**Hand-over after customer visit: small belt-driven pump for water**

The customer sells working model engines and small motors. Their buyers want a pump to drive with them, feeding a freshwater aquarium or a table fountain, with its motion in plain view. They expect to take 300 a year.

**What it must do**
- Deliver 50 L/h at 300 rpm against 4 m of water, hose losses included.
- Reverse its flow when the belt is crossed, so that owners can flush the intake strainer.
- Take no more than 10 W in normal running.
- Run up to 8 hours a day indoors. Owners are happy to oil it.
- Let no seepage reach the furniture; it must leave by a hose.
- Let the owner renew the moving water seal without taking the pump apart.

**What it meets**
- A 5 mm round belt, pulling up to 35 N on the shaft. The drives can put 0.4 N m on the shaft before the belt slips.
- Water hoses of 7 mm bore, pushed on by hand with up to 80 N, and a seepage hose of 4 mm bore.
- A wooden board, with M5 screws from above.
- ISO metric threads throughout.

**Limits**
- 165 x 110 mm on the board, 185 mm high, 2 kg.
- Factory cost of 160 euros at most. There is no money for dedicated production tooling beyond simple patterns and jigs.

**Who makes it**
A general machine shop with lathes, mills, grinders, presses and sheet-metal equipment. It buys from foundries, moulders, platers, painters, heat treaters, laser cutters, spring makers and the usual catalogue suppliers.

**Design reasoning**

**What the brief comes to in numbers**

1. **Loads.** I design above the customer's figures: 0.5 bar instead of 0.4, 0.48 N m on the shaft instead of 0.4, 40 N of belt pull and 100 N on a hose barb. The motion is slow, so leakage, friction and side load matter more than inertia.

2. **Displacement.** A 12 mm bore and 16 mm stroke, pumping on both sides of the piston, sweep (113.1 + 100.8) x 16 = 3.42 mL a turn. At 300 rpm that is 62 L/h, leaving 12 L/h for leakage. A single-acting pump of equal output needs a 16.5 mm bore. Its pressure force is 10.7 N instead of 5.7, and it delivers nothing for half of each turn.

**Reversing without valves**

3. **The piston is the valve.** Check valves would need four sets for two working rooms, and would hold the flow in one direction when the belt is crossed. A separate rotary valve would reverse, but needs its own drive. I let the piston twist as it slides. Two flats make pockets that join the rooms to two opposite ports, and the pockets change ports between strokes.

4. **One ball gives both motions.** A ball sits 8 mm off the crank disc's centre, and a pin on the piston rod slides through it. The ball lifts the rod 16 mm and swings it sideways. With 13 mm from rod axis to ball plane, the twist is atan(8/13) = 31.6 degrees each way, opening about three quarters of each port's width. At 20 mm the twist would be 21.8 degrees, opening only about half.

5. **Port timing.** The lands are 4.3 mm wide over 4 mm ports, so both ports are shut at dead centre. The pockets are 20 mm long: 16 of stroke plus 4 of port.

6. **The fit that seals.** The phosphor bronze piston is ground to 11.99 h6 in a 12 H7 bore, giving 0.010 to 0.039 mm of play. It has no rings: they could seal the heads, but not the lands between the pockets. I estimate at least 57 L/h delivered at 0.5 bar, still to be tested.

**Fitting the long rod on a small board**

7. **Upright pump.** From foot to rod tip at the top of the stroke the pump takes 148.5 mm. Laid across the plate it exceeds the 110 mm width. Laid lengthwise, it turns the shaft crosswise, and with bearings 50 mm apart, pump axis to pulley end takes 117.5 mm. Upright, it stands beside a column with the shaft 130 mm above the board.

8. **Hollow pedestal.** Solid, the straight parts of drum and column alone would weigh about 2.8 kg in iron. I core them to 4 mm walls and open the column front and back, leaving two arms for the bearings.

9. **Iron as the bearing.** The cost limit decides this: the steel shaft runs directly in reamed, oiled grey iron, without bushes. The crank-side bearing takes 60 x 72/50 = 86 N, or 0.6 MPa on 10 x 15 mm. Aluminium would be lighter but would need bushes. Split caps let the shaft, with its disc fitted, drop in from above. Dowels return each cap to its reamed position.

**Carrying an offset push**

10. **Rod and follower.** Belt torque gives 0.48/0.008 = 60 N at mid-stroke. The ball is then 15.3 mm from the rod's axis, so a 3.96 mm rod sees 60 x 15.3/6.1 = 150 MPa. Against a shut, rigid outlet I estimate 325 MPa near dead centre, to be tested. Hence hard-drawn 301 stainless. These sums leave out the collar screw's dimple, which notches the rod. The phosphor bronze follower pin sees 60 x 7.5/6.1 = 74 MPa where its 4 mm part begins.

11. **Ball joint.** The ball is hardened 420 stainless, running greased in a phosphor bronze socket. The socket's mouth is smaller than the ball, so the ball is held in both directions.

12. **Resetting after service.** A cone-pointed collar screw enters a dimple in the rod. It restores piston height and angle together, so the owner has no timing to set.

13. **Pulley.** At 73 mm diameter a 5 mm belt runs at 33.6 mm radius. The torque needs 0.48/0.0336 = 14 N of tension difference, well inside the 40 N pull.

**Keeping water off the furniture**

14. **Rod seal.** Two packing rings sit under an M11 x 1 gland with a lock ring. At top dead centre the collar is 31 mm above the gland, so gland and packing come out with the rod in place. A PTFE-lined bush guides the rod below the packing, where no oil reaches.

15. **Tray.** Seepage runs into a dish round the stuffing box and out through a 5 mm tube. An O-ring closes the gap inside the dish's hub, and a pin stops a pulled hose from turning the tray.

**How 300 a year are made**

- **Sand castings:** iron pedestal, caps and pulley; brass cylinder. Simple patterns suit the budget. They ask for draft, rounded corners and stock on machined faces.
- **Investment casting:** the collar with its pin, finish-turned and reamed. The budget has no room for a wax die, so printed wax patterns must be quoted first.
- **Bar work:** shaft, disc, socket, ball, piston, rod, cover, gland, lock ring, tray and collar screw. Shaft, rod, ball and piston are ground. The piston's land edges stay sharp.
- **Tube and sheet:** the drain is cut from brass tube and silver-soldered. The gasket is cut from oiled card.
- **Bought:** screws, dowels, spring pins, bush, O-ring and packing.
- **Finishes:** black paint on pedestal and caps, a blackened pulley, nickel on the visible brass and on the collar. Running surfaces stay bare.

**Order of assembly**

1. Press the dowels into the pedestal before its bearings are reamed with the caps on. Press the disc on the shaft, add the greased ball and lock the socket over it.
2. Lay the shaft in its bearings and fit each cap to its own arm.
3. Slide on the pulley, set 0.2 mm of end float and tighten its screw on the flat.
4. Pin rod to piston and put them in the cylinder.
5. Press bush and tray pin into the cover. Fit gasket and cover with the witness marks aligned and the piston drawn up.
6. Solder drain to tray, plate them, add the O-ring and slip the tray over the box.
7. Fit packing, gland and lock ring, then collar and screw with thread-locker.
8. Slide the pump toward the disc until the pin enters the ball. Screw the foot down from below.
9. Turn through both dead centres by hand, run with water and set the gland.

**Check against the brief**

| Target | Verdict |
|---|---|
| 50 L/h at 4 m | To be tested; 62 swept, at least 57 estimated at 0.5 bar |
| Reversible flow | Met; the pockets exchange ports with the direction of rotation |
| Motion in plain view | Met; disc, ball, collar and rod work outside the column |
| 10 W | To be tested; 16 N x 0.032 m x 5/s = 2.6 W at the piston, about 5 W estimated in all |
| 8 hours a day | To be tested |
| Freshwater aquarium | To be tested for copper and lead release |
| Seepage led away | To be tested, with a hose on the drain |
| Seal renewed in place | Met with split packing rings; the gland lifts 31 mm, which leaves nearly 18 mm free above the box |
| Belt and shaft loads | Not shown yet. At mid-stroke: bearings at 0.6 MPa, follower pin at 74 MPa, rod at 150 MPa. To be tested near dead centre with the outlet shut, where I estimate 325 MPa in the rod. Before that, fatigue of the notched rod and the pin must be worked out for this load, and the bearing pressure checked against a limit for oiled iron |
| Hoses | Met for size: barbs 8.8 mm, drain 5 mm. The 80 N push is covered: 100 N at 33 mm height puts about 116 N on one M3 foot screw, or 23 MPa, and even the softest A2 class yields only at 210 MPa |
| Board and M5 screws | Met; four 5.5 mm holes |
| ISO threads | Met; M3, M4 and M11 x 1 |
| 165 x 110 x 185 mm | Met; about 147 x 98 x 167 |
| 2 kg | About 1.8 kg estimated; first castings to be weighed |
| 160 euros | Not costed; iron bearings, simple patterns and stock hardware serve it. Supplier quotes and shop hours must be added up before release |

**Trade-offs and open points**

- There is no relief valve, so a shut outlet loads the rod heavily. This stays open: if the fatigue sum fails, the pump needs a relief valve or a thicker rod or pin.
- A dry ball raises guide friction to an estimated 0.6 of the driving force. It must be kept greased.
- The lands overlap the ports by 0.3 mm in all, and general tolerances can add 0.1. The trapped travel is tiny.
- The cover has only 1.25 mm of metal outside its screw holes, and 1.1 mm at the witness mark.
- The cylinder has no locating spigot; its two countersunk screws centre it.
- Bare brass and bronze touch the water. The pump is unfit for salt water, and copper and lead release must be tested before it serves any aquarium. Until then its main use is unproven; if the release is too high, the wetted parts need another material.

design.py (build123d, millimetres) builds the pieces and their assembly, and ends with product, the parts list, where each made piece names the folder of its shop programs. Its other words: bodies: what moves as one, the first standing still; joins: how the copies of a body hold; joints: a tree, each at 0 in the pose drawn; loops: pins that close a linkage; order: each copy with the way it comes from, and how far; show: about six seconds of the product at work; stands: false if it is held, hung or bolted down; mounted: what a wall, door or bench holds; yearly: how many are made in a year; spec: the ratings, loads, sizes and flows of such a product; tolerances: datums, sizes and fits that matter, by piece.

FILE: design.py
"""Belt-driven valveless water pump: a ball in the crank disc lifts and twists a double-acting piston."""
from functools import cache
from math import atan2, cos, degrees, radians, sin, sqrt, tan

from build123d import *


ON_FLOOR = (Align.CENTER, Align.CENTER, Align.MIN)
HANGING = (Align.CENTER, Align.CENTER, Align.MAX)
M3, M4, GLAND_M = 3, 4, 11  # ISO 261 threads; the gland's is M11 x 1
PITCH = {M3: 0.5, M4: 0.7, GLAND_M: 1}
CORE = {d: round(d - pitch, 1) for d, pitch in PITCH.items()}  # tap drills
CLEAR = {M3: 3.4, M4: 4.5}  # clearance holes
CHEESE = {M4: (7, 2.6, 1.2)}  # ISO 1207: head diameter, head height, slot
SUNK_D, SUNK_KEY, GRUB_KEY = 6.72, 2, 1.5  # ISO 10642 M3 head and key, ISO 4026 M3 key
REAM, REAM_SHORT = 0.2, 0.7  # a reamer's stock, and how far it stops short of the drill
TAP_LEAD, TAP_SHORT, SCREW_SPARE = 3, 1.5, 0.3  # a tap's lead and how far it stops short of the drill, in pitches; full thread beyond a screw's tip
PLAY = 0.04  # running fits, off the shaft
SOLDER_GAP = 0.1
EDGE, END = 0.3, 0.5  # chamfers of turned edges and of bar ends

# Pedestal
BASE_X0, BASE_X1, BASE_W, BASE_T, BASE_R, BASE_EDGE = -88.5, 52.5, 98, 4.5, 3, 2
CROWN, BASE_DRAFT = 1, 0.9  # draft: the plate rises and lengthens toward its parting line
BOLT_D, BOLT_X, BOLT_Y = 5.5, (-76, 41), 39.5
SEAT_X, SEAT_R = -40, 2  # the flat pump seat ends here
DRUM_R, DRUM_FILLET = 38.5, 8
BEAD_Z, BEAD_CORNER, BEAD_ROUND, BEAD_ROOT = 50.5, (44, 56), 5.5, 1.5  # bead round the drum
COLUMN_R, COLUMN_Z, COLUMN_TOP, COVE_R = 30, 65, 127, 6
WALL, SHOULDER_Z = 4, (58, 62.5)  # hollow and open underneath
GUSSET_R, GUSSET_X = (9, 14.5), (20.5, 27.5)  # cone under each bearing
RIM_D, RIM_R, RIM_BLEND = 8, 29.5, 31  # bead round the windows: size, radius of its path, slope of its flank
WINDOW = [(0, 79.5), (23, 84), (36, 92), (45.5, 103), (51, 115), (54, 128)]  # its path: degrees from the front, height
SHAFT_Z, SHAFT_D = 130, 10
HEAD_X, HEAD_L, HEAD_R, HEAD_FILLET = 25, 15, 9.5, 2
EAR_Y, EAR_R, EAR_SWELL, EAR_T, EAR_BELOW, EAR_ROUND = 17, 5.7, 0.5, 5.5, 7.5, 3.5
CAP_SCREW_L = 10
CAP_TAP = CAP_SCREW_L - EAR_T + SCREW_SPARE + TAP_LEAD * PITCH[M4]
CAP_DRILL = CAP_TAP + TAP_SHORT * PITCH[M4]
DOWEL_D, DOWEL_L, DOWEL_IN, DOWEL_HOLE_L = 3, 8, 5.5, 3  # each cap is dowelled to its arm, reamed with it and marked as its pair
DOWEL_Y = (-8.5, 10)  # unequal, so that a cap goes on one way round
DOWEL_SLOT_L, DOWEL_SLOT_W = 4, DOWEL_D + PLAY  # the rear dowel slips into a slot of the cap, which takes up the scatter of the dowels' distance
OIL_D0, OIL_D1, OIL_Z0, OIL_Z, CAP_ROUND = 11.5, 8.5, 7, 16, 0.8
OIL_HOLE, OIL_CUP = 2, 5.5

# Drive
FLOAT, PULLEY_PLAY = 0.2, 0.01  # end float of the shaft, and its play in the pulley
HUB_X = HEAD_X + HEAD_L / 2 + FLOAT / 2
DISC_X, DISC_D, DISC_T, DISC_HUB_D = -47, 39.5, 5.5, 14.5
DISC_L = -DISC_X - HUB_X
DISC_BACK_D, DISC_BACK_T = 30, 1  # thickens the disc behind the ball
CENTRE_D, CENTRE_T = 7, 0.3
SPIGOT_D, SPIGOT_L, SPIGOT_BORE_L = 8, 8.5, 9
PILOT_L, PILOT_TIGHT, KNURL_TIGHT = 5.5, 0.015, 0.08  # a plain pilot centres the disc, and a knurl behind it carries the torque
THROW, CRANK_ANGLE = 8, 45
BALL_D, BALL_L = 11, 9.8
SOCKET_D, SOCKET_PROUD, SOCKET_ROUND = 16, 2, 0.8
SOCKET_DEPTH, LOCK_L = 4.5, 4
GREASE_D, GREASE_Y = 2, 4.3  # from the disc's back into the room behind the ball
LOCK_ANGLE = 45  # between the crank and the screw that locks the socket
PULLEY_X, PULLEY_D, PULLEY_W = 46.5, 73, 11
GROOVE_R, GROOVE_ANGLE, GROOVE_DEPTH = 2, 28, 6  # for a 5 mm round belt
PULLEY_HUB_D, PULLEY_HUB_X, PULLEY_BOSS_D = 27, 37.5, 18
WEB_R0, WEB_R1, WEB_FRONT = 25.5, 28, 1.2
WEB_BACK, WEB_DRAFT = 5.5, 2.5
PULLEY_SCREW_X, PULLEY_SCREW_L, PULLEY_ANGLE = 42, 16, 32
FLAT_R, FLAT_L = 4.4, 8
FLAT_AT, PULLEY_AT = SPIGOT_L + HUB_X + PULLEY_SCREW_X, SPIGOT_L + 2 * HUB_X + END
SHAFT_L = HUB_X + SPIGOT_L + PULLEY_X + PULLEY_W

# Cylinder, from its foot
PUMP_X, CYL_D, CYL_H = -60, 17, 65
FOOT, FOOT_T, FOOT_FILLET, FOOT_EDGE = (11.5, 16.5, 7.5), 7.5, 1.8, 0.8  # ovals: half width, half length, end radius
FLANGE, FLANGE_T, FLANGE_DRAFT = (10.7, 15.5, 7), 6, 3
SCREW_Y = 12
FOOT_SCREW_L, FOOT_SINK = 8, 0.2
FOOT_TAP = FOOT_SCREW_L + FOOT_SINK - BASE_T + SCREW_SPARE + TAP_LEAD * PITCH[M3]
FOOT_DRILL = FOOT_TAP + TAP_SHORT * PITCH[M3]
BORE, BORE_L = 12, 59.5
PORT_D, PORT_Z = 4, 33
BARB_L, BARB_ROOT_D, BARB_D, BARB_TIP_D, BARB_STEP, BARB_PITCH, BARBS = 31, 9.6, 8.8, 7.6, 0.35, 4.5, 3  # for hose of 7 bore
BARB_FILLET, BARB_BACK = 1.5, 1
MARK_D, MARK_Y = 1.5, -16.1  # witness line across flange and cover: milled, and wider than a scribed one
GASKET_T, GASKET_SQUEEZE, GASKET_HOLE = 0.4, 0.05, 4.1

# Cover, from its joint face
COVER_D, COVER_T, COVER_SCREW_L = 31, 4, 10
NECK_D, NECK_Z, BOX_Z = 16, 8, 22
COVER_SPIGOT_L, BOX_D = 4, 14
BUSH_D, BUSH_L = 5.5, 6  # PTFE-lined ISO 3547 bush: guides the rod below the packing, where no oil gets
GLAND_D, GLAND_T, GLAND_GAP, GLAND_EDGE = 17, 4, 3.5, 0.6
GLAND_IN, TAKE_UP, GLAND_NOSE_D = 8.5, 2, 9.7  # thread in the box, and full thread left for taking up the packing
GLAND_NOSE_L = TAKE_UP + TAP_LEAD * PITCH[GLAND_M]
GLAND_BORE, GLAND_NECK_D, GLAND_RELIEF = 4.2, 9.6, 1.5
RING_D, RING_T, RING_SLANT = 17.5, 2.2, 35  # jam nut with a slanted knurl; it bears on the stuffing box
KNURL_N, KNURL_T = 40, 0.25
PACKING_L, PACKING_SQUEEZE = 6, 1.2  # two rings of 3 x 3
BOX_THREAD_L = GLAND_IN + GLAND_NOSE_L
BOX_DEPTH = BOX_THREAD_L + PACKING_L - PACKING_SQUEEZE
GLAND_Z = BOX_Z + RING_T + GLAND_GAP
GLAND_THREAD_L = GLAND_Z - BOX_Z + GLAND_IN
GLAND_L = GLAND_THREAD_L + GLAND_NOSE_L

# Tray, from its underside
TRAY_R, TRAY_BEND, TRAY_BEAD, TRAY_BEAD_AT, TRAY_HUB_D = 20.8, 7.5, 1.5, 21.2, 16
TRAY_H = TRAY_BEND + TRAY_BEAD
TRAY_FLOOR, DISH_R = 4, 20  # a thick floor, level with the drain's mouth
TRAY_BORE, TRAY_HUB_L = BOX_D + 0.1, BOX_Z - NECK_Z - 0.2  # the hub ends short of the lock ring
SEAL_CORD, SEAL_GROOVE_D, SEAL_GROOVE_W = 1.5, 16.4, 2  # O-ring between tray and stuffing box
KEY_D, KEY_L, KEY_AT, KEY_HOLE, KEY_HOLE_L = 3, 10, polar(12, 45), 3.1, 2.3  # a pin in the cover keeps the tray from turning
DRAIN_D, DRAIN_BORE, DRAIN_L, DRAIN_ANGLE, DRAIN_MITRE = 5, 3, 27, 22, 20  # for hose of 4 bore
DRAIN_AT = (-17.5, 0, 5)
DRAIN_GROOVES, DRAIN_GROOVE_R, DRAIN_GROOVE_T = (4.5, 8.5), 1.5, 0.25

# Piston and rod
PISTON_PLAY = 0.01  # least play of the ground piston in the reamed bore: this fit is the pump's only seal and valve
POCKET_L, PISTON_HEAD_L, LAND_W = 20, 8, 4.3
DUCT_D, DUCT_X, DUCT_Y = 2.5, 3.5, 1.9
ROD_IN, ROD_HOLE_L, ROD_PIN_D, ROD_PIN_L = 6, 6.3, 1.5, 10
PISTON_L = POCKET_L + 2 * PISTON_HEAD_L
ROD_D, ROD_L = 4, 95.5
DIMPLE_D, DIMPLE_PILOT, DIMPLE_T = 2.2, 1, 1  # takes the cone of the collar's screw, which sets the piston's height and angle
DIMPLE_Z = SHAFT_Z - (BASE_T + PORT_Z + PISTON_L / 2 - ROD_IN)
COLLAR_D, COLLAR_H = 10, 10.5
POINT_HEAD_D, POINT_HEAD_T, POINT_SLOT = 6, 1.8, 1  # the collar's screw
POINT_L, POINT_TIP_D, POINT_NECK_D, POINT_RELIEF = 5, 0.8, 2.3, 1.3
PIN_D, PIN_ROOT_D, PIN_ROOT, PIN_START, PIN_FILLET = 4, 5, 6.5, 7.8, 0.8  # lengths from the rod's axis
PIN_TIP = 17.5

COVER_Z = BASE_T + CYL_H + GASKET_T - GASKET_SQUEEZE
BALL_Y, DROP = -THROW * sin(radians(CRANK_ANGLE)), THROW * cos(radians(CRANK_ANGLE))
TWIST = degrees(atan2(BALL_Y, DISC_X - PUMP_X))
WINDOW_PATH = [(-a, z) for a, z in WINDOW[:0:-1]] + WINDOW
BOLTS = [(x, side * BOLT_Y) for x in BOLT_X for side in (-1, 1)]
CAP_SCREWS = [(x, y) for x in (-HEAD_X, HEAD_X) for y in (-EAR_Y, EAR_Y)]
DOWELS = [(x, y) for x in (-HEAD_X, HEAD_X) for y in DOWEL_Y]
PUMP_SCREWS = [(0, -SCREW_Y), (0, SCREW_Y)]
DUCTS = [(DUCT_X, -DUCT_Y), (DUCT_X, DUCT_Y)]
LOCK = Plane((THROW, 0, DISC_T / 2), z_dir=polar(1, LOCK_ANGLE) + (0,))
DIMPLE = Plane(((PLAY - ROD_D) / 2, 0, DIMPLE_Z), z_dir=(-1, 0, 0))
DRAIN = Pos(DRAIN_AT) * Rot(Y=DRAIN_ANGLE)
SINK_D = SUNK_D + 2 * FOOT_SINK


def half_section(*points, chamfers=(), fillets=()):
    """Half a turned piece from (radius, z) points; chamfers and fillets are (number of a point, size)."""
    with BuildSketch() as half:
        Polygon(*points, align=None)
        for treat, corners in ((chamfer, chamfers), (fillet, fillets)):
            for i, size in corners:
                treat(half.vertices().sort_by_distance(points[i])[0], size)
    return Plane.XZ * half.sketch


def oval(half_w, half_l, end_r):
    side_r = ((half_l - end_r) ** 2 + half_w ** 2 - end_r ** 2) / (2 * (half_w - end_r))
    with BuildSketch() as shape:
        with Locations(Pos(side_r - half_w, 0)):
            Circle(side_r)
        with Locations(Pos(half_w - side_r, 0) * Rot(Z=180)):
            Circle(side_r, mode=Mode.INTERSECT)
        fillet(shape.vertices().filter_by(lambda v: abs(v.Y) > half_w), end_r)
    return shape.sketch


def blind_hole(d, depth, drill_d, drill_depth, point=140):
    """Tapped or reamed down from z = 0, over a deeper drilled hole with its point."""
    with BuildPart() as hole:
        revolve(half_section((0, 0), (d / 2, 0), (d / 2, -depth), (drill_d / 2, -depth), (drill_d / 2, -drill_depth),
                             (0, -drill_depth - drill_d / 2 * tan(radians(90 - point / 2)))))
    return hole.part


def reamed_hole(d, depth):
    return blind_hole(d, depth, d - REAM, depth + REAM_SHORT)


def knurl(d, height, slant=0):
    """The grooves of a knurl, from z = 0."""
    side, length = KNURL_T * sqrt(2), 2 * height if slant else height
    with BuildPart() as grooves:
        with Locations((0, 0, height / 2)), PolarLocations(d / 2, KNURL_N), Locations(Rot(X=-slant)):
            Box(side, side, length, rotation=(0, 0, 45))
    return grooves.part


def ears(height, edge):
    """The two screw ears of a bearing with their drafted web, up or down from the joint face."""
    tip, middle = EAR_Y + EAR_R, EAR_R + EAR_SWELL
    with BuildPart() as bar:
        with BuildSketch() as outline:
            Polygon((middle, 0), (EAR_R, tip), (-EAR_R, tip), (-middle, 0), (-EAR_R, -tip), (EAR_R, -tip), align=None)
            fillet(outline.vertices().filter_by(lambda v: abs(v.Y) > EAR_Y), EAR_R - 0.1)
        extrude(amount=height)
        fillet(bar.faces().sort_by_distance((0, 0, 2 * height))[0].edges(), edge)
    return bar.part


def window_rim():
    """The bead along the front window, with a flank that runs out into the column."""
    path = Edge.make_spline([(*polar(RIM_R, a - 90), z) for a, z in WINDOW_PATH])
    touch = Vector(polar(RIM_D / 2, 90 - RIM_BLEND))
    with BuildPart() as rim:
        for i in range(25):
            at, along = path @ (i / 24), path % (i / 24)
            with BuildSketch(Plane(at, x_dir=along.cross(Vector(at.X, at.Y)), z_dir=-along)):
                with BuildLine():
                    ThreePointArc(touch, (-RIM_D / 2, 0), (0, -RIM_D / 2))
                    Polyline(touch, touch + polar(1.5 * RIM_D, -RIM_BLEND), (0, -RIM_D / 2))
                make_face()
        loft()
    return rim.part


def window(near=8, far=36):
    """The front window, cut along the column's radii."""
    with BuildPart() as opening:
        for y in (near, far):
            with BuildSketch(Plane.XZ.offset(y)):
                with BuildLine():
                    edge = Spline(*[(y * tan(radians(a)), z) for a, z in WINDOW_PATH])
                    Polyline(edge @ 0, edge @ 0 + (0, 10), edge @ 1 + (0, 10), edge @ 1)
                make_face()
        loft(ruled=True)
    return opening.part


def column():
    """Drum, bead, cove and column, solid."""
    with BuildPart() as body:
        revolve(half_section((0, 1), (DRUM_R, 1), (DRUM_R, BEAD_Z), BEAD_CORNER, (COLUMN_R, COLUMN_Z), (COLUMN_R, COLUMN_TOP), (0, COLUMN_TOP),
                             fillets=[(2, BEAD_ROOT), (3, BEAD_ROUND), (4, COVE_R)]))
    return body.part


def room():
    """The hollow of the pedestal, less a gusset under each bearing."""
    drum, neck = DRUM_R - WALL, COLUMN_R - WALL
    with BuildPart() as hollow:
        revolve(half_section((0, -1), (drum, -1), (drum, SHOULDER_Z[0]), (neck, SHOULDER_Z[1]), (neck, SHAFT_Z + 1), (0, SHAFT_Z + 1), fillets=[(2, WALL - 1), (3, 2 * WALL)]))
        for side in (-1, 1):
            with Locations(Plane((side * GUSSET_X[0], 0, SHAFT_Z), z_dir=(side, 0, 0))):
                Cone(*GUSSET_R, GUSSET_X[1] - GUSSET_X[0], align=ON_FLOOR, mode=Mode.SUBTRACT)
    return hollow.part


def bearing_heads():
    with BuildPart() as heads:
        with Locations((-HEAD_X, 0, SHAFT_Z), (HEAD_X, 0, SHAFT_Z)):
            Cylinder(HEAD_R, HEAD_L, rotation=(0, 90, 0))
            add(ears(-EAR_BELOW, EAR_ROUND))
        split(bisect_by=Plane.XY.offset(SHAFT_Z), keep=Keep.BOTTOM)
    return heads.part


def under_head(edge):
    """True where a bearing meets the outside of the column."""
    return abs(edge.center().X) > COLUMN_R - 0.6 and edge.center().Z < SHAFT_Z - EAR_BELOW


@cache
def pedestal_outside():
    """Plate and column, solid: the front half, mirrored about the parting."""
    with BuildPart() as body:
        with BuildSketch() as plan:
            y, lean = BASE_W / 2, BASE_DRAFT
            Polygon((BASE_X0, -y), (BASE_X1, -y), (BASE_X1 + 2 * lean, y), (BASE_X0 - 2 * lean, y), align=None)
            fillet(plan.vertices(), BASE_R)
        extrude(amount=2 * BASE_T)
        split(bisect_by=Plane((0, 0, BASE_T + CROWN), z_dir=(0, -CROWN, BASE_W / 2)), keep=Keep.BOTTOM)
        fillet(body.faces().sort_by(Axis.Z)[-1].edges(), BASE_EDGE)
        add(column())
        fillet(body.edges(Select.NEW).filter_by(GeomType.ELLIPSE), DRUM_FILLET)
        split(bisect_by=Plane.XZ)
        mirror(about=Plane.XZ)
    return body.part


def make_pedestal():
    with BuildPart() as pedestal:
        add(pedestal_outside())
        with BuildSketch(Plane.XZ):
            with Locations((SEAT_X, BASE_T)):
                RectangleRounded(BASE_W, BEAD_Z / 2, SEAT_R, align=(Align.MAX, Align.MIN))
        extrude(amount=BASE_W, both=True, mode=Mode.SUBTRACT)
        with PolarLocations(0, 2):
            add(window(), mode=Mode.SUBTRACT)
            add(window_rim())
        add(room(), mode=Mode.SUBTRACT)
        add(bearing_heads())
        fillet(pedestal.edges(Select.NEW).filter_by(under_head), HEAD_FILLET)
        with Locations((0, 0, SHAFT_Z)):
            Cylinder(SHAFT_D / 2, 4 * HEAD_X, rotation=(0, 90, 0), mode=Mode.SUBTRACT)
            with Locations(*CAP_SCREWS):
                add(blind_hole(M4, CAP_TAP, CORE[M4], CAP_DRILL), mode=Mode.SUBTRACT)
            with Locations(*DOWELS):
                add(reamed_hole(DOWEL_D, DOWEL_IN), mode=Mode.SUBTRACT)
        with Locations(*BOLTS):
            Cylinder(BOLT_D / 2, 4 * BASE_T, mode=Mode.SUBTRACT)
        with Locations(Pos(PUMP_X, 0) * Rot(X=180)), Locations(*PUMP_SCREWS):
            CounterSinkHole(CLEAR[M3] / 2, SINK_D / 2, 2 * BASE_T, 90)
    return pedestal.part


def cap_casting(length=HEAD_L):
    with BuildPart() as cap:
        Cylinder(HEAD_R, length, rotation=(0, 90, 0))
        split(bisect_by=Plane.XY)
        add(ears(EAR_T, CAP_ROUND))
        fillet(cap.edges(Select.NEW).filter_by(lambda e: e.center().Z > 1), CAP_ROUND)
        with Locations((0, 0, OIL_Z0)):
            Cone(OIL_D0 / 2, OIL_D1 / 2, OIL_Z - OIL_Z0, align=ON_FLOOR)
        fillet(cap.edges().sort_by(Axis.Z)[-1], CAP_ROUND)
    return cap.part


def make_bearing_cap():
    with BuildPart() as cap:
        add(cap_casting())
        Cylinder(SHAFT_D / 2, HEAD_L, rotation=(0, 90, 0), mode=Mode.SUBTRACT)
        with Locations((0, EAR_Y), (0, -EAR_Y)):
            Hole(CLEAR[M4] / 2)
        with Locations(Pos(0, DOWEL_Y[0]) * Rot(X=180)):
            add(reamed_hole(DOWEL_D, DOWEL_HOLE_L), mode=Mode.SUBTRACT)
        with BuildSketch(), Locations((0, DOWEL_Y[1])):
            SlotOverall(DOWEL_SLOT_L, DOWEL_SLOT_W, rotation=90)
        extrude(amount=DOWEL_HOLE_L, mode=Mode.SUBTRACT)
        with Locations((0, 0, OIL_Z)):
            CounterSinkHole(OIL_HOLE / 2, OIL_CUP / 2, OIL_Z, 90)
    return cap.part


def make_shaft():
    pilot, knurled = (SPIGOT_D + PILOT_TIGHT) / 2, (SPIGOT_D + KNURL_TIGHT) / 2
    journal, seat = (SHAFT_D - PLAY) / 2, (SHAFT_D - PULLEY_PLAY) / 2
    with BuildPart() as shaft:
        revolve(half_section((0, 0), (pilot, 0), (pilot, PILOT_L - EDGE), (knurled, PILOT_L), (knurled, SPIGOT_L), (journal, SPIGOT_L), (journal, PULLEY_AT),
                             (seat, PULLEY_AT), (seat, SHAFT_L), (0, SHAFT_L), chamfers=[(1, END), (8, END)]))
        with Locations((0, 0, PILOT_L)):
            add(knurl(2 * knurled, SPIGOT_L - PILOT_L), mode=Mode.SUBTRACT)
        with Locations((FLAT_R, 0, FLAT_AT)):
            Box(SHAFT_D, SHAFT_D, FLAT_L, align=(Align.MIN, Align.CENTER, Align.CENTER), mode=Mode.SUBTRACT)
    return shaft.part


def pulley_section():
    """From the thrust face at z = 0."""
    r, hub, front = PULLEY_D / 2, PULLEY_HUB_X - HUB_X, PULLEY_X - HUB_X
    back, middle, lean = front + PULLEY_W, front + PULLEY_W / 2, radians(GROOVE_ANGLE)
    apex = r - GROOVE_DEPTH + GROOVE_R - GROOVE_R / sin(lean)
    mouth = (r - apex) * tan(lean)
    return half_section((SHAFT_D / 2, 0), (PULLEY_BOSS_D / 2, 0), (PULLEY_BOSS_D / 2, hub), (PULLEY_HUB_D / 2, hub), (PULLEY_HUB_D / 2, front + WEB_FRONT),
                        (WEB_R0, front + WEB_FRONT), (WEB_R1, front), (r, front), (r, middle - mouth), (apex, middle), (r, middle + mouth), (r, back),
                        (WEB_R1, back), (WEB_R0, back - WEB_BACK), (PULLEY_BOSS_D / 2 + WEB_DRAFT, back - WEB_BACK), (PULLEY_BOSS_D / 2, back), (SHAFT_D / 2, back),
                        chamfers=[(1, EDGE), (7, EDGE), (11, EDGE)], fillets=[(3, 1), (4, 1), (9, GROOVE_R), (13, 2), (14, 2)])


def make_pulley():
    with BuildPart() as pulley:
        revolve(pulley_section())
        with Locations(Plane.YZ.shift_origin((0, 0, PULLEY_SCREW_X - HUB_X))):
            Cylinder(M4 / 2, PULLEY_HUB_D / 2, align=ON_FLOOR, mode=Mode.SUBTRACT)
    return pulley.part

def make_crank_disc():
    r, back, hub = DISC_D / 2, DISC_T + DISC_BACK_T, DISC_HUB_D / 2
    with BuildPart() as disc:
        revolve(half_section((0, CENTRE_T), (CENTRE_D / 2, CENTRE_T), (CENTRE_D / 2, 0), (r, 0), (r, DISC_T), (DISC_BACK_D / 2, DISC_T), (DISC_BACK_D / 2, back),
                             (hub, back), (hub, DISC_L), (0, DISC_L), chamfers=[(3, EDGE), (4, EDGE), (8, EDGE)]))
        with Locations((0, 0, DISC_L)):
            Hole(SPIGOT_D / 2, SPIGOT_BORE_L)
        with Locations((THROW, 0)):
            Cylinder(SOCKET_D / 2, SOCKET_DEPTH, align=ON_FLOOR, mode=Mode.SUBTRACT)
            Sphere(BALL_D / 2, mode=Mode.SUBTRACT)
        with Locations(LOCK):
            Cylinder(M3 / 2, r, align=ON_FLOOR, mode=Mode.SUBTRACT)
        with Locations((THROW, GREASE_Y)):
            Hole(GREASE_D / 2)
    return disc.part


def make_socket():
    """The ball goes in from behind; the mouth is smaller than the ball."""
    r = (SOCKET_D - PLAY) / 2
    with BuildPart() as socket:
        revolve(half_section((0, -SOCKET_PROUD), (r, -SOCKET_PROUD), (r, SOCKET_DEPTH), (0, SOCKET_DEPTH), chamfers=[(2, EDGE)], fillets=[(1, SOCKET_ROUND)]))
        Sphere(BALL_D / 2, mode=Mode.SUBTRACT)
        Cylinder(BALL_D / 2, SOCKET_DEPTH, align=ON_FLOOR, mode=Mode.SUBTRACT)
    return socket.part


def make_ball():
    with BuildPart() as ball:
        Sphere((BALL_D - 2 * PLAY) / 2)
        Box(BALL_D, BALL_D, BALL_L, mode=Mode.INTERSECT)
        Hole(PIN_D / 2)
    return ball.part


def collar_casting(pin_l):
    with BuildPart() as collar:
        Cylinder(COLLAR_D / 2, COLLAR_H, rotation=(0, 0, 180))
        chamfer(collar.edges().filter_by(GeomType.CIRCLE), EDGE)
        with Locations(Plane.YZ):
            Cylinder(PIN_ROOT_D / 2, pin_l, align=ON_FLOOR)
        fillet(collar.edges(Select.NEW).filter_by(GeomType.BSPLINE), PIN_FILLET)
    return collar.part


def make_collar():
    """In one piece with the pin that slides in the ball."""
    r = (PIN_D - PLAY) / 2
    with BuildPart() as collar:
        add(collar_casting(PIN_ROOT))
        pin = half_section((0, PIN_ROOT), (PIN_ROOT_D / 2, PIN_ROOT), (r, PIN_START), (r, PIN_TIP), (0, PIN_TIP), chamfers=[(3, END)])
        revolve(Rot(Y=90) * pin, Axis.X)
        Hole(ROD_D / 2)
        with Locations(Plane.YZ):
            Cylinder(M3 / 2, COLLAR_D, align=HANGING, mode=Mode.SUBTRACT)
    return collar.part


def make_collar_screw():
    """From the underside of its head; its point is a cone of 90 degrees."""
    m, tip, neck, head = M3 / 2, POINT_TIP_D / 2, POINT_NECK_D / 2, POINT_HEAD_D / 2
    with BuildPart() as screw:
        revolve(half_section((0, -POINT_L), (tip, -POINT_L), (m, m - tip - POINT_L), (m, -POINT_RELIEF), (neck, -POINT_RELIEF), (neck, 0), (head, 0),
                             (head, POINT_HEAD_T), (0, POINT_HEAD_T), chamfers=[(7, EDGE)]))
        with Locations((0, 0, POINT_HEAD_T)):
            Box(POINT_SLOT, POINT_HEAD_D, POINT_HEAD_T, mode=Mode.SUBTRACT)
    return screw.part


def make_rod():
    """The dimple lies square to the pin's hole, on the side of the piston's upper ducts."""
    with BuildPart() as rod:
        Cylinder((ROD_D - PLAY) / 2, ROD_L, align=ON_FLOOR)
        chamfer(rod.edges().filter_by(GeomType.CIRCLE), END)
        with Locations(Plane.XZ.shift_origin((0, 0, ROD_IN / 2))):
            Cylinder(ROD_PIN_D / 2, ROD_D, mode=Mode.SUBTRACT)
        with Locations(DIMPLE):
            CounterSinkHole(DIMPLE_PILOT / 2, DIMPLE_D / 2, DIMPLE_T, 90)
    return rod.part


def make_piston():
    """The +x pocket serves the room below, the -x pocket the room above; the lands between them cover the ports."""
    with BuildPart() as piston:
        Cylinder((BORE - PISTON_PLAY) / 2, PISTON_L)
        chamfer(piston.edges().filter_by(GeomType.CIRCLE), EDGE)
        with Locations(Rot(Y=0), Rot(Y=180)):
            with Locations((LAND_W / 2, 0)):
                Box(BORE, BORE, POCKET_L, align=(Align.MIN, Align.CENTER, Align.CENTER), mode=Mode.SUBTRACT)
            with Locations(*DUCTS):
                Cylinder(DUCT_D / 2, PISTON_L, align=HANGING, mode=Mode.SUBTRACT)
        with Locations((0, 0, PISTON_L / 2)):
            add(reamed_hole(ROD_D, ROD_HOLE_L), mode=Mode.SUBTRACT)
        with Locations(Plane.XZ.shift_origin((0, 0, (PISTON_L - ROD_IN) / 2))):
            Cylinder(ROD_PIN_D / 2, BORE, mode=Mode.SUBTRACT)
    return piston.part


def barb_outline():
    """(radius, distance from the cylinder's axis), from the tip inward."""
    points = [(BARB_TIP_D / 2 - END, BARB_L), (BARB_TIP_D / 2, BARB_L - END)]
    for i in range(1, BARBS):
        points += [(BARB_D / 2, BARB_L - i * BARB_PITCH + BARB_BACK), (BARB_D / 2 - BARB_STEP, BARB_L - i * BARB_PITCH)]
    return points + [(BARB_ROOT_D / 2, BARB_L - BARBS * BARB_PITCH)]


def cylinder_casting(barb, stock=0):
    """Barrel, foot, flange and barbs: the half on one side of the parting, mirrored."""
    lean = tan(radians(FLANGE_DRAFT))
    with BuildPart() as flange:
        extrude(Plane.XY.offset(CYL_H + stock) * oval(*FLANGE), -2 * FLANGE_T)
        split(bisect_by=Plane((0, 0, CYL_H - FLANGE_T), z_dir=(-lean, 0, 1)))
    with BuildPart() as body:
        extrude(Plane.XY.offset(-stock) * oval(*FOOT), 2 * FOOT_T)
        split(bisect_by=Plane((0, 0, FOOT_T), z_dir=(lean, 0, 1)), keep=Keep.BOTTOM)
        fillet(body.faces().sort_by(Axis.Z)[-1].edges(), FOOT_EDGE)
        Cylinder(CYL_D / 2, CYL_H, rotation=(0, 0, 180), align=ON_FLOOR)
        fillet(body.edges(Select.NEW).filter_by(GeomType.ELLIPSE), FOOT_FILLET)
        add(flange.part)
        for side in (1, -1):
            stub = Pos(Z=PORT_Z) * Rot(X=90 * side) * Rot(Z=180) * half_section((0, 0), (0, barb[0][1]), *barb, (barb[-1][0], 0))
            revolve(stub, Axis((0, 0, PORT_Z), (0, 1, 0)))
            fillet(body.edges(Select.NEW).filter_by(GeomType.BSPLINE), BARB_FILLET)
        split(bisect_by=Plane.YZ)
        mirror(about=Plane.YZ)
    return body.part


def make_cylinder():
    with BuildPart() as cylinder:
        add(cylinder_casting(barb_outline()))
        with Locations((0, 0, CYL_H)):
            add(reamed_hole(BORE, BORE_L), mode=Mode.SUBTRACT)
            with Locations(*PUMP_SCREWS):
                Hole(M4 / 2, FLANGE_T)
            with Locations((0, MARK_Y)):
                Hole(MARK_D / 2, FLANGE_T)
        with Locations(Rot(X=180)), Locations(*PUMP_SCREWS):
            add(blind_hole(M3, FOOT_TAP, CORE[M3], FOOT_DRILL, 180), mode=Mode.SUBTRACT)
        with Locations((0, 0, PORT_Z)):
            Cylinder(PORT_D / 2, 2 * BARB_L, rotation=(90, 0, 0), mode=Mode.SUBTRACT)
    return cylinder.part


def make_gasket():
    with BuildPart() as gasket:
        with BuildSketch():
            add(oval(*FLANGE))
            Circle(BORE / 2, mode=Mode.SUBTRACT)
            with Locations(*PUMP_SCREWS):
                Circle(GASKET_HOLE / 2, mode=Mode.SUBTRACT)
        extrude(amount=GASKET_T)
    return gasket.part


def make_cover():
    spigot = (BORE - PLAY) / 2
    with BuildPart() as cover:
        revolve(half_section((0, -COVER_SPIGOT_L), (spigot, -COVER_SPIGOT_L), (spigot, 0), (COVER_D / 2, 0), (COVER_D / 2, COVER_T), (NECK_D / 2, COVER_T),
                             (NECK_D / 2, NECK_Z), (BOX_D / 2, NECK_Z), (BOX_D / 2, BOX_Z), (0, BOX_Z), chamfers=[(1, EDGE), (3, EDGE), (4, EDGE), (8, END)]))
        with Locations(Pos(Z=-COVER_SPIGOT_L) * Rot(X=180)):
            CounterBoreHole(GLAND_BORE / 2, BUSH_D / 2, BUSH_L)
        with Locations((0, 0, BOX_Z)):
            CounterBoreHole(CORE[GLAND_M] / 2, GLAND_M / 2, BOX_THREAD_L, BOX_DEPTH)
        with Locations((0, 0, COVER_T)):
            with Locations(*PUMP_SCREWS):
                Hole(CLEAR[M4] / 2, COVER_T)
            with Locations(KEY_AT):
                Hole(KEY_D / 2, COVER_T)
            with Locations((0, MARK_Y)):
                Hole(MARK_D / 2, COVER_T)
    return cover.part


def make_gland():
    """From the underside of its head."""
    m, nose, neck = GLAND_M / 2, GLAND_NOSE_D / 2, GLAND_NECK_D / 2
    with BuildPart() as gland:
        revolve(half_section((0, -GLAND_L), (nose, -GLAND_L), (nose, -GLAND_THREAD_L), (m, m - nose - GLAND_THREAD_L), (m, -GLAND_RELIEF), (neck, -GLAND_RELIEF),
                             (neck, 0), (GLAND_D / 2, 0), (GLAND_D / 2, GLAND_T), (0, GLAND_T), chamfers=[(1, EDGE), (7, GLAND_EDGE), (8, GLAND_EDGE)]))
        Hole(GLAND_BORE / 2)
        add(knurl(GLAND_D, GLAND_T), mode=Mode.SUBTRACT)
    return gland.part


def make_lock_ring():
    with BuildPart() as ring:
        Cylinder(RING_D / 2, RING_T, align=ON_FLOOR)
        chamfer(ring.edges().filter_by(GeomType.CIRCLE), EDGE)
        Hole(GLAND_M / 2)
        add(knurl(RING_D, RING_T, RING_SLANT), mode=Mode.SUBTRACT)
    return ring.part


def make_drip_tray():
    """Its hub slips over the stuffing box; without the gland it lifts off and frees the cover screws."""
    bore, hub = TRAY_BORE / 2, TRAY_HUB_D / 2
    with BuildPart() as tray:
        with BuildSketch(Plane.XZ):
            Rectangle(TRAY_R, TRAY_H, align=Align.MIN)
            fillet(vertices().sort_by_distance((TRAY_R, 0))[0], TRAY_BEND)
            with Locations((0, TRAY_BEND)):
                SlotCenterToCenter(2 * TRAY_BEAD_AT, 2 * TRAY_BEAD)
            split(bisect_by=Plane.YZ)
        revolve()
        revolve(half_section((0, TRAY_FLOOR), (DISH_R, TRAY_FLOOR), (DISH_R, BOX_Z), (0, BOX_Z), fillets=[(1, TRAY_H - TRAY_FLOOR)]), mode=Mode.SUBTRACT)
        Cylinder(hub, TRAY_HUB_L, align=ON_FLOOR)
        chamfer(tray.edges().sort_by(Axis.Z)[-1], EDGE)
        Hole(bore)
        with Locations((0, 0, TRAY_FLOOR / 2)):
            Cylinder(SEAL_GROOVE_D / 2, SEAL_GROOVE_W, mode=Mode.SUBTRACT)
        with Locations(KEY_AT):
            Cylinder(KEY_HOLE / 2, KEY_HOLE_L, align=ON_FLOOR, mode=Mode.SUBTRACT)
        with Locations(DRAIN * Pos(Z=DRAIN_D / 2)):
            Hole((DRAIN_D + SOLDER_GAP) / 2, 2 * DRAIN_D)
    return tray.part


def make_drain_tube():
    """From the middle of its mitred end, which lies flush with the inside of the tray."""
    with BuildPart() as tube:
        with Locations((0, 0, -DRAIN_L)):
            Cylinder(DRAIN_D / 2, DRAIN_L + DRAIN_D, align=ON_FLOOR)
        chamfer(tube.edges().sort_by(Axis.Z)[0], END)
        Hole(DRAIN_BORE / 2, 2 * DRAIN_L)
        split(bisect_by=Plane.XY.rotated((0, DRAIN_MITRE, 0)), keep=Keep.BOTTOM)
        with Locations(*[(0, 0, z - DRAIN_L) for z in DRAIN_GROOVES]):
            Torus(DRAIN_D / 2 + DRAIN_GROOVE_R - DRAIN_GROOVE_T, DRAIN_GROOVE_R, mode=Mode.SUBTRACT)
    return tube.part


def make_packing():
    with BuildPart() as packing:
        Cylinder(CORE[GLAND_M] / 2, PACKING_L, align=ON_FLOOR)
        Hole((ROD_D - PLAY) / 2)
    return packing.part


def make_rod_bush():
    with BuildPart() as bush:
        Cylinder(BUSH_D / 2, BUSH_L, align=ON_FLOOR)
        Hole(ROD_D / 2)
    return bush.part


def make_tray_seal():
    with BuildPart() as seal:
        Torus((BOX_D + SEAL_CORD) / 2, SEAL_CORD / 2)
    return seal.part


def make_cap_dowel():
    with BuildPart() as dowel:
        Cylinder(DOWEL_D / 2, DOWEL_L, align=ON_FLOOR)
        chamfer(dowel.edges().filter_by(GeomType.CIRCLE), EDGE)
    return dowel.part


def make_cheese_screw(d, length):
    head_d, head_t, slot = CHEESE[d]
    with BuildPart() as screw:
        revolve(half_section((0, -length), (d / 2, -length), (d / 2, 0), (head_d / 2, 0), (head_d / 2, head_t), (0, head_t), chamfers=[(1, EDGE)], fillets=[(4, 0.4)]))
        with Locations((0, 0, head_t)):
            Box(slot, head_d, head_t, mode=Mode.SUBTRACT)
    return screw.part


def make_foot_screw():
    with BuildPart() as screw:
        revolve(half_section((0, -FOOT_SCREW_L), (M3 / 2, -FOOT_SCREW_L), (M3 / 2, (M3 - SUNK_D) / 2), (SUNK_D / 2, 0), (0, 0), chamfers=[(1, EDGE)]))
        with BuildSketch():
            RegularPolygon(SUNK_KEY / 2, 6, major_radius=False)
        extrude(amount=-1.1, mode=Mode.SUBTRACT)
    return screw.part


def make_lock_screw():
    with BuildPart() as screw:
        revolve(half_section((0, -LOCK_L), (M3 / 2, -LOCK_L), (M3 / 2, 0), (0, 0), chamfers=[(1, EDGE)]))
        with BuildSketch():
            RegularPolygon(GRUB_KEY / 2, 6, major_radius=False)
        extrude(amount=-2, mode=Mode.SUBTRACT)
    return screw.part


def make_spring_pin(d, length):
    with BuildPart() as pin:
        Cylinder(d / 2, length)
        Hole(0.3 * d)
    return pin.part


def cheese(d, length, material, finish, kind=""):
    return {"bought": f"ISO1207 M{d}x{length} slotted cheese head screw{kind}", "material": material, "finish": finish,
            "threads": [{"male": True, "d": d, "pitch": PITCH[d], "from": [0, 0, 0], "to": [0, 0, -length]}]}


def gland_thread(male, start, end):
    return [{"male": male, "d": GLAND_M, "pitch": PITCH[GLAND_M], "from": [0, 0, start], "to": [0, 0, end]}]


def on_shaft(x, angle):
    """z along the shaft from x, and x turned by angle from straight down toward the front."""
    return Plane((x, 0, SHAFT_Z), x_dir=(0, -sin(radians(angle)), -cos(radians(angle))), z_dir=(1, 0, 0)).location


def way(place, direction=(0, 0, 1)):
    return [round(v, 5) for v in (place * Pos(direction)).position - place.position]


AT_DISC, AT_PULLEY = on_shaft(DISC_X, CRANK_ANGLE), on_shaft(HUB_X, PULLEY_ANGLE)
AT_COLLAR = Pos(PUMP_X, 0, SHAFT_Z - DROP) * Rot(Z=TWIST)
AT_PISTON = Pos(PUMP_X, 0, BASE_T + PORT_Z - DROP) * Rot(Z=TWIST)
AT_COVER = Pos(PUMP_X, 0, COVER_Z)
AT_TRAY = AT_COVER * Pos(Z=NECK_Z)
BALL_AT = [DISC_X, BALL_Y, SHAFT_Z - DROP]
UP, DOWN, LEFT, RIGHT = [0, 0, 1], [0, 0, -1], [-1, 0, 0], [1, 0, 0]
ALONG_PIN, BACK_PIN = way(AT_COLLAR, RIGHT), way(AT_COLLAR, LEFT)
PLATED, BRIGHT, LOCKED = "#b3aa8c nickel", "#b3aa8c stainless steel", " with locking patch"
PORTS = [[PUMP_X, side * (BARB_L - 2), BASE_T + PORT_Z] for side in (-1, 1)]  # front, rear
BELOW, ABOVE = [PUMP_X, 0, BASE_T + CYL_H - BORE_L + 0.5], [PUMP_X + 4, 0, COVER_Z - COVER_SPIGOT_L - 1]  # the two rooms

if __name__ == "__main__":
    cap, cap_screw, cover_screw, foot_screw = make_bearing_cap(), make_cheese_screw(M4, CAP_SCREW_L), make_cheese_screw(M4, COVER_SCREW_L), make_foot_screw()
    assembly = Compound(children=[
        Location() * make_pedestal(),  # Pedestal-1
        *[Pos(x, 0, SHAFT_Z) * cap for x in (-HEAD_X, HEAD_X)],  # Bearing cap
        *[Pos(x, y, SHAFT_Z - DOWEL_IN) * make_cap_dowel() for x, y in DOWELS],  # Cap dowel
        *[Pos(x, y, SHAFT_Z + EAR_T) * cap_screw for x, y in CAP_SCREWS],  # Cap screw
        on_shaft(-HUB_X - SPIGOT_L, PULLEY_ANGLE) * make_shaft(),  # Shaft-1
        AT_PULLEY * make_pulley(),  # Pulley-1
        AT_PULLEY * Pos(FLAT_R + PULLEY_SCREW_L, 0, PULLEY_SCREW_X - HUB_X) * Rot(Y=90) * make_cheese_screw(M4, PULLEY_SCREW_L),  # Pulley screw-1
        AT_DISC * make_crank_disc(),  # Crank disc-1
        AT_DISC * Pos(THROW, 0) * make_socket(),  # Socket-1
        AT_DISC * LOCK.offset((SOCKET_D - PLAY) / 2 + LOCK_L).location * make_lock_screw(),  # Socket screw-1
        Pos(BALL_AT) * Rot(Z=TWIST) * Rot(Y=90) * make_ball(),  # Ball-1
        AT_COLLAR * make_collar(),  # Collar-1
        AT_COLLAR * Rot(Y=-90) * Pos(Z=(ROD_D - PLAY - DIMPLE_D + POINT_TIP_D) / 2 + POINT_L) * make_collar_screw(),  # Collar screw-1
        AT_PISTON * make_piston(),  # Piston-1
        AT_PISTON * Pos(Z=PISTON_L / 2 - ROD_IN) * make_rod(),  # Rod-1
        AT_PISTON * Pos(Z=(PISTON_L - ROD_IN) / 2) * Rot(X=90) * make_spring_pin(ROD_PIN_D, ROD_PIN_L),  # Piston pin-1
        Pos(PUMP_X, 0, BASE_T) * make_cylinder(),  # Cylinder-1
        *[Pos(PUMP_X, y, FOOT_SINK) * Rot(X=180) * foot_screw for _, y in PUMP_SCREWS],  # Foot screw
        Pos(PUMP_X, 0, BASE_T + CYL_H) * make_gasket(),  # Gasket-1
        AT_COVER * make_cover(),  # Cover-1
        AT_COVER * Pos(Z=-COVER_SPIGOT_L) * make_rod_bush(),  # Rod bush-1
        AT_COVER * Pos(*KEY_AT, KEY_L / 2) * make_spring_pin(KEY_D, KEY_L),  # Tray pin-1
        *[AT_COVER * Pos(0, y, COVER_T) * cover_screw for _, y in PUMP_SCREWS],  # Cover screw
        AT_COVER * Pos(Z=BOX_Z - BOX_DEPTH) * make_packing(),  # Packing-1
        AT_COVER * Pos(Z=BOX_Z) * make_lock_ring(),  # Lock ring-1
        AT_COVER * Pos(Z=GLAND_Z) * make_gland(),  # Gland-1
        AT_TRAY * make_drip_tray(),  # Drip tray-1
        AT_TRAY * Pos(Z=TRAY_FLOOR / 2) * make_tray_seal(),  # Tray seal-1
        AT_TRAY * DRAIN * make_drain_tube(),  # Drain tube-1
    ])

product = {
    "name": "Belt-driven valveless aquarium water pump",
    "yearly": 300,
    "pieces": {
        "Pedestal": {"folder": "pedestal", "material": "cast iron", "finish": "black paint"},
        "Bearing cap": {"folder": "bearing_cap", "material": "cast iron", "finish": "black paint"},
        "Shaft": {"folder": "shaft", "material": "steel C45", "finish": "polished steel"},
        "Pulley": {"folder": "pulley", "material": "cast iron", "finish": "blackened steel"},
        "Crank disc": {"folder": "crank_disc", "material": "brass C360", "finish": PLATED},
        "Socket": {"folder": "socket", "material": "phosphor bronze", "finish": "#6a6250 bronze"},
        "Ball": {"folder": "ball", "material": "stainless steel 420", "finish": "polished steel"},
        "Collar": {"folder": "collar", "material": "phosphor bronze", "finish": PLATED},
        "Collar screw": {"folder": "collar_screw", "material": "stainless steel 303", "finish": BRIGHT},
        "Piston": {"folder": "piston", "material": "phosphor bronze", "finish": "bronze"},
        "Rod": {"folder": "rod", "material": "stainless spring steel 301", "finish": BRIGHT},  # hard as drawn and unplated; 325 MPa against a shut outlet
        "Cylinder": {"folder": "cylinder", "material": "brass CC754S", "finish": PLATED},

        "Gasket": {"folder": "gasket", "material": "card", "finish": "brown card"},
        "Cover": {"folder": "cover", "material": "brass C360", "finish": PLATED, "threads": gland_thread(False, BOX_Z, BOX_Z - BOX_THREAD_L)},
        "Lock ring": {"folder": "lock_ring", "material": "brass C360", "finish": PLATED, "threads": gland_thread(False, RING_T, 0)},
        "Gland": {"folder": "gland", "material": "brass C360", "finish": PLATED, "threads": gland_thread(True, -GLAND_RELIEF, -GLAND_THREAD_L)},
        "Drip tray": {"folder": "drip_tray", "material": "brass C360", "finish": PLATED},
        "Drain tube": {"folder": "drain_tube", "material": "brass C260", "finish": PLATED},
        "Cap screw": cheese(M4, CAP_SCREW_L, "bolt steel 23MnB4", "blackened steel", LOCKED),
        "Cover screw": cheese(M4, COVER_SCREW_L, "brass C260", PLATED),
        "Pulley screw": cheese(M4, PULLEY_SCREW_L, "bolt steel 23MnB4", "blackened steel", LOCKED),
        "Foot screw": {"bought": f"ISO10642 M3x{FOOT_SCREW_L} A2 stainless{LOCKED}", "material": "stainless steel 304"},
        "Socket screw": {"bought": f"ISO4026 M3x{LOCK_L} A2 stainless{LOCKED}", "material": "stainless steel 304"},
        "Cap dowel": {"bought": f"ISO2338 {DOWEL_D}x{DOWEL_L}"},
        "Tray pin": {"bought": f"ISO8752 {KEY_D}x{KEY_L} stainless spring pin", "material": "stainless spring steel 301", "finish": "steel"},
        "Tray seal": {"bought": f"ORING {BOX_D}x{SEAL_CORD}", "material": "rubber NBR"},
        "Rod bush": {"bought": f"ISO3547 wrapped bush {ROD_D} x {BUSH_D} x {BUSH_L}, PTFE on bronze", "material": "PTFE", "finish": "bronze", "grams": 0.5},
        "Piston pin": {"bought": f"ISO8752 {ROD_PIN_D}x{ROD_PIN_L} stainless spring pin", "material": "stainless spring steel 301", "finish": "steel"},
        "Packing": {"bought": f"PTFE-impregnated gland packing set {ROD_D} x {CORE[GLAND_M]:g} x {PACKING_L}", "material": "fabric", "finish": "white"},
    },
    "stands": False, "mounted": ["Pedestal-1"],  # screwed to a board against the belt's pull; without a belt it stands by itself
    "bodies": {
        "frame": ["Pedestal-1"],  # gland and lock ring are turned by hand to take up the packing; they stand as set
        "crank": ["Shaft-1", "Pulley-1", "Pulley screw-1", "Crank disc-1", "Socket-1", "Socket screw-1"],
        "plunger": ["Piston-1", "Rod-1", "Piston pin-1", "Collar-1", "Collar screw-1"],
        "ball": ["Ball-1"],
    },
    "joins": [
        ["Shaft-1", "Crank disc-1", "press"], ["Piston pin-1", "Piston-1", "press"], ["Rod bush-1", "Cover-1", "press"], ["Tray pin-1", "Cover-1", "press"],
        *[[f"Cap dowel-{i}", "Pedestal-1", "press"] for i in (1, 2, 3, 4)],
        ["Drain tube-1", "Drip tray-1", "solder"],  # hard silver solder, before plating
    ],
    "joints": [
        {"name": "crank", "type": "hinge", "on": "frame", "moves": "crank", "at": [0, 0, SHAFT_Z], "axis": LEFT},
        {"name": "piston", "type": "turn-slide", "on": "frame", "moves": "plunger", "at": [PUMP_X, 0, SHAFT_Z - DROP], "axis": UP},
        {"name": "pin", "type": "slide", "on": "plunger", "moves": "ball", "at": BALL_AT, "axis": ALONG_PIN},  # the ball is also free to spin on the pin
    ],
    "loops": [{"between": ["ball", "crank"], "type": "ball", "at": BALL_AT, "axis": RIGHT}],
    "order": [
        {"put": ["Pedestal-1"]},
        {"put": [f"Cap dowel-{i}" for i in (1, 2, 3, 4)], "from": UP, "travel": 15},
        {"group": "crankshaft", "steps": [
            {"put": ["Crank disc-1"]},
            {"put": ["Shaft-1"], "from": RIGHT, "travel": 15},
            {"put": ["Ball-1"], "from": LEFT, "travel": 15},
            {"put": ["Socket-1"], "from": LEFT, "travel": 15},
            {"put": ["Socket screw-1"], "from": way(AT_DISC * LOCK.location), "travel": 15}]},
        {"put": ["@crankshaft"], "from": UP, "travel": 30},
        {"put": ["Bearing cap-1", "Bearing cap-2"], "from": UP, "travel": 30},
        {"put": [f"Cap screw-{i}" for i in (1, 2, 3, 4)], "from": UP, "travel": 30},
        {"put": ["Pulley-1"], "from": RIGHT, "travel": 35},
        {"put": ["Pulley screw-1"], "from": way(AT_PULLEY, RIGHT), "travel": 35},
        {"group": "pump", "steps": [
            {"put": ["Cylinder-1"]},
            {"group": "piston and rod", "steps": [
                {"put": ["Piston-1"]},
                {"put": ["Rod-1"], "from": UP, "travel": 15},
                {"put": ["Piston pin-1"], "from": way(AT_PISTON, (0, 1, 0)), "travel": 20}]},
            {"put": ["@piston and rod"], "from": UP, "travel": 65},
            {"put": ["Gasket-1"], "from": UP, "travel": 80},
            {"group": "cover", "steps": [
                {"put": ["Cover-1"]},
                {"put": ["Rod bush-1"], "from": DOWN, "travel": 15},
                {"put": ["Tray pin-1"], "from": UP, "travel": 25}]},
            {"put": ["@cover"], "from": UP, "travel": 80},
            {"put": ["Cover screw-1", "Cover screw-2"], "from": UP, "travel": 80},
            {"group": "tray", "steps": [
                {"put": ["Drip tray-1"]},
                {"put": ["Drain tube-1"], "from": way(DRAIN, DOWN), "travel": 15},
                {"put": ["Tray seal-1"], "from": DOWN, "travel": 10}]},
            {"put": ["@tray"], "from": UP, "travel": 90},
            {"put": ["Packing-1"], "from": UP, "travel": 70},
            {"group": "gland", "steps": [
                {"put": ["Gland-1"]},
                {"put": ["Lock ring-1"], "from": DOWN, "travel": 15}]},
            {"put": ["@gland"], "from": UP, "travel": 65},
            {"put": ["Collar-1"], "from": UP, "travel": 30},
            {"put": ["Collar screw-1"], "from": BACK_PIN, "travel": 15}]},  # with thread-locker, into the rod's dimple
        {"put": ["@pump"], "from": BACK_PIN, "travel": 60},
        {"put": ["Foot screw-1", "Foot screw-2"], "from": DOWN, "travel": 15},
    ],
    "tolerances": {
        "Piston": {"features": [{"at": [0, (BORE - PISTON_PLAY) / 2, 0], "size": "h6", "ra": 0.4}]},
        "Cylinder": {"features": [{"at": [BORE / 2, 0, PORT_Z], "size": "H7", "ra": 0.8}]},
    },
    "spec": {
        "size": [147, 98, 166], "grams": 1800,
        "work": [{"drive": "crank", "by": "motor", "out": "piston.slide", "travel": 2 * THROW}],
        "loads": [
            {"in": "Cylinder-1", "bar": 0.5}, {"joint": "crank", "newton_metres": 0.48},
            {"on": "Pulley-1", "newtons": 40, "way": [0, 1, 0], "at": [PULLEY_X + PULLEY_W / 2, 0, SHAFT_Z]},  # belt
            {"on": "Cylinder-1", "newtons": 100, "way": [0, 1, 0], "at": PORTS[0]},  # a hose is pushed on
            {"on": "Drain tube-1", "newtons": 30, "way": [0, 1, 0], "at": list((AT_TRAY * DRAIN * Pos(Z=-DRAIN_L)).position)},
            {"on": "Drip tray-1", "newtons": 50, "way": DOWN, "at": [PUMP_X, -TRAY_R, COVER_Z + NECK_Z + TRAY_BEND]}],
        # Upstroke, then downstroke; each room has two ducts side by side, and the bore is that of one
        "flows": [{"of": "water", "bar": 0.5, "in": start, "out": end, "open": {"crank": angle - CRANK_ANGLE}, "shut": {"crank": angle + 90 - CRANK_ANGLE}, "bore": 2.4}
                  for angle, start, end in [(90, PORTS[0], BELOW), (90, ABOVE, PORTS[1]), (270, PORTS[0], ABOVE), (270, BELOW, PORTS[1])]],
    },
    "show": [{"move": {"crank": 360}, "seconds": 2.5, "steady": True}, {"move": {"crank": 1440}, "seconds": 3.5, "steady": True}],
}
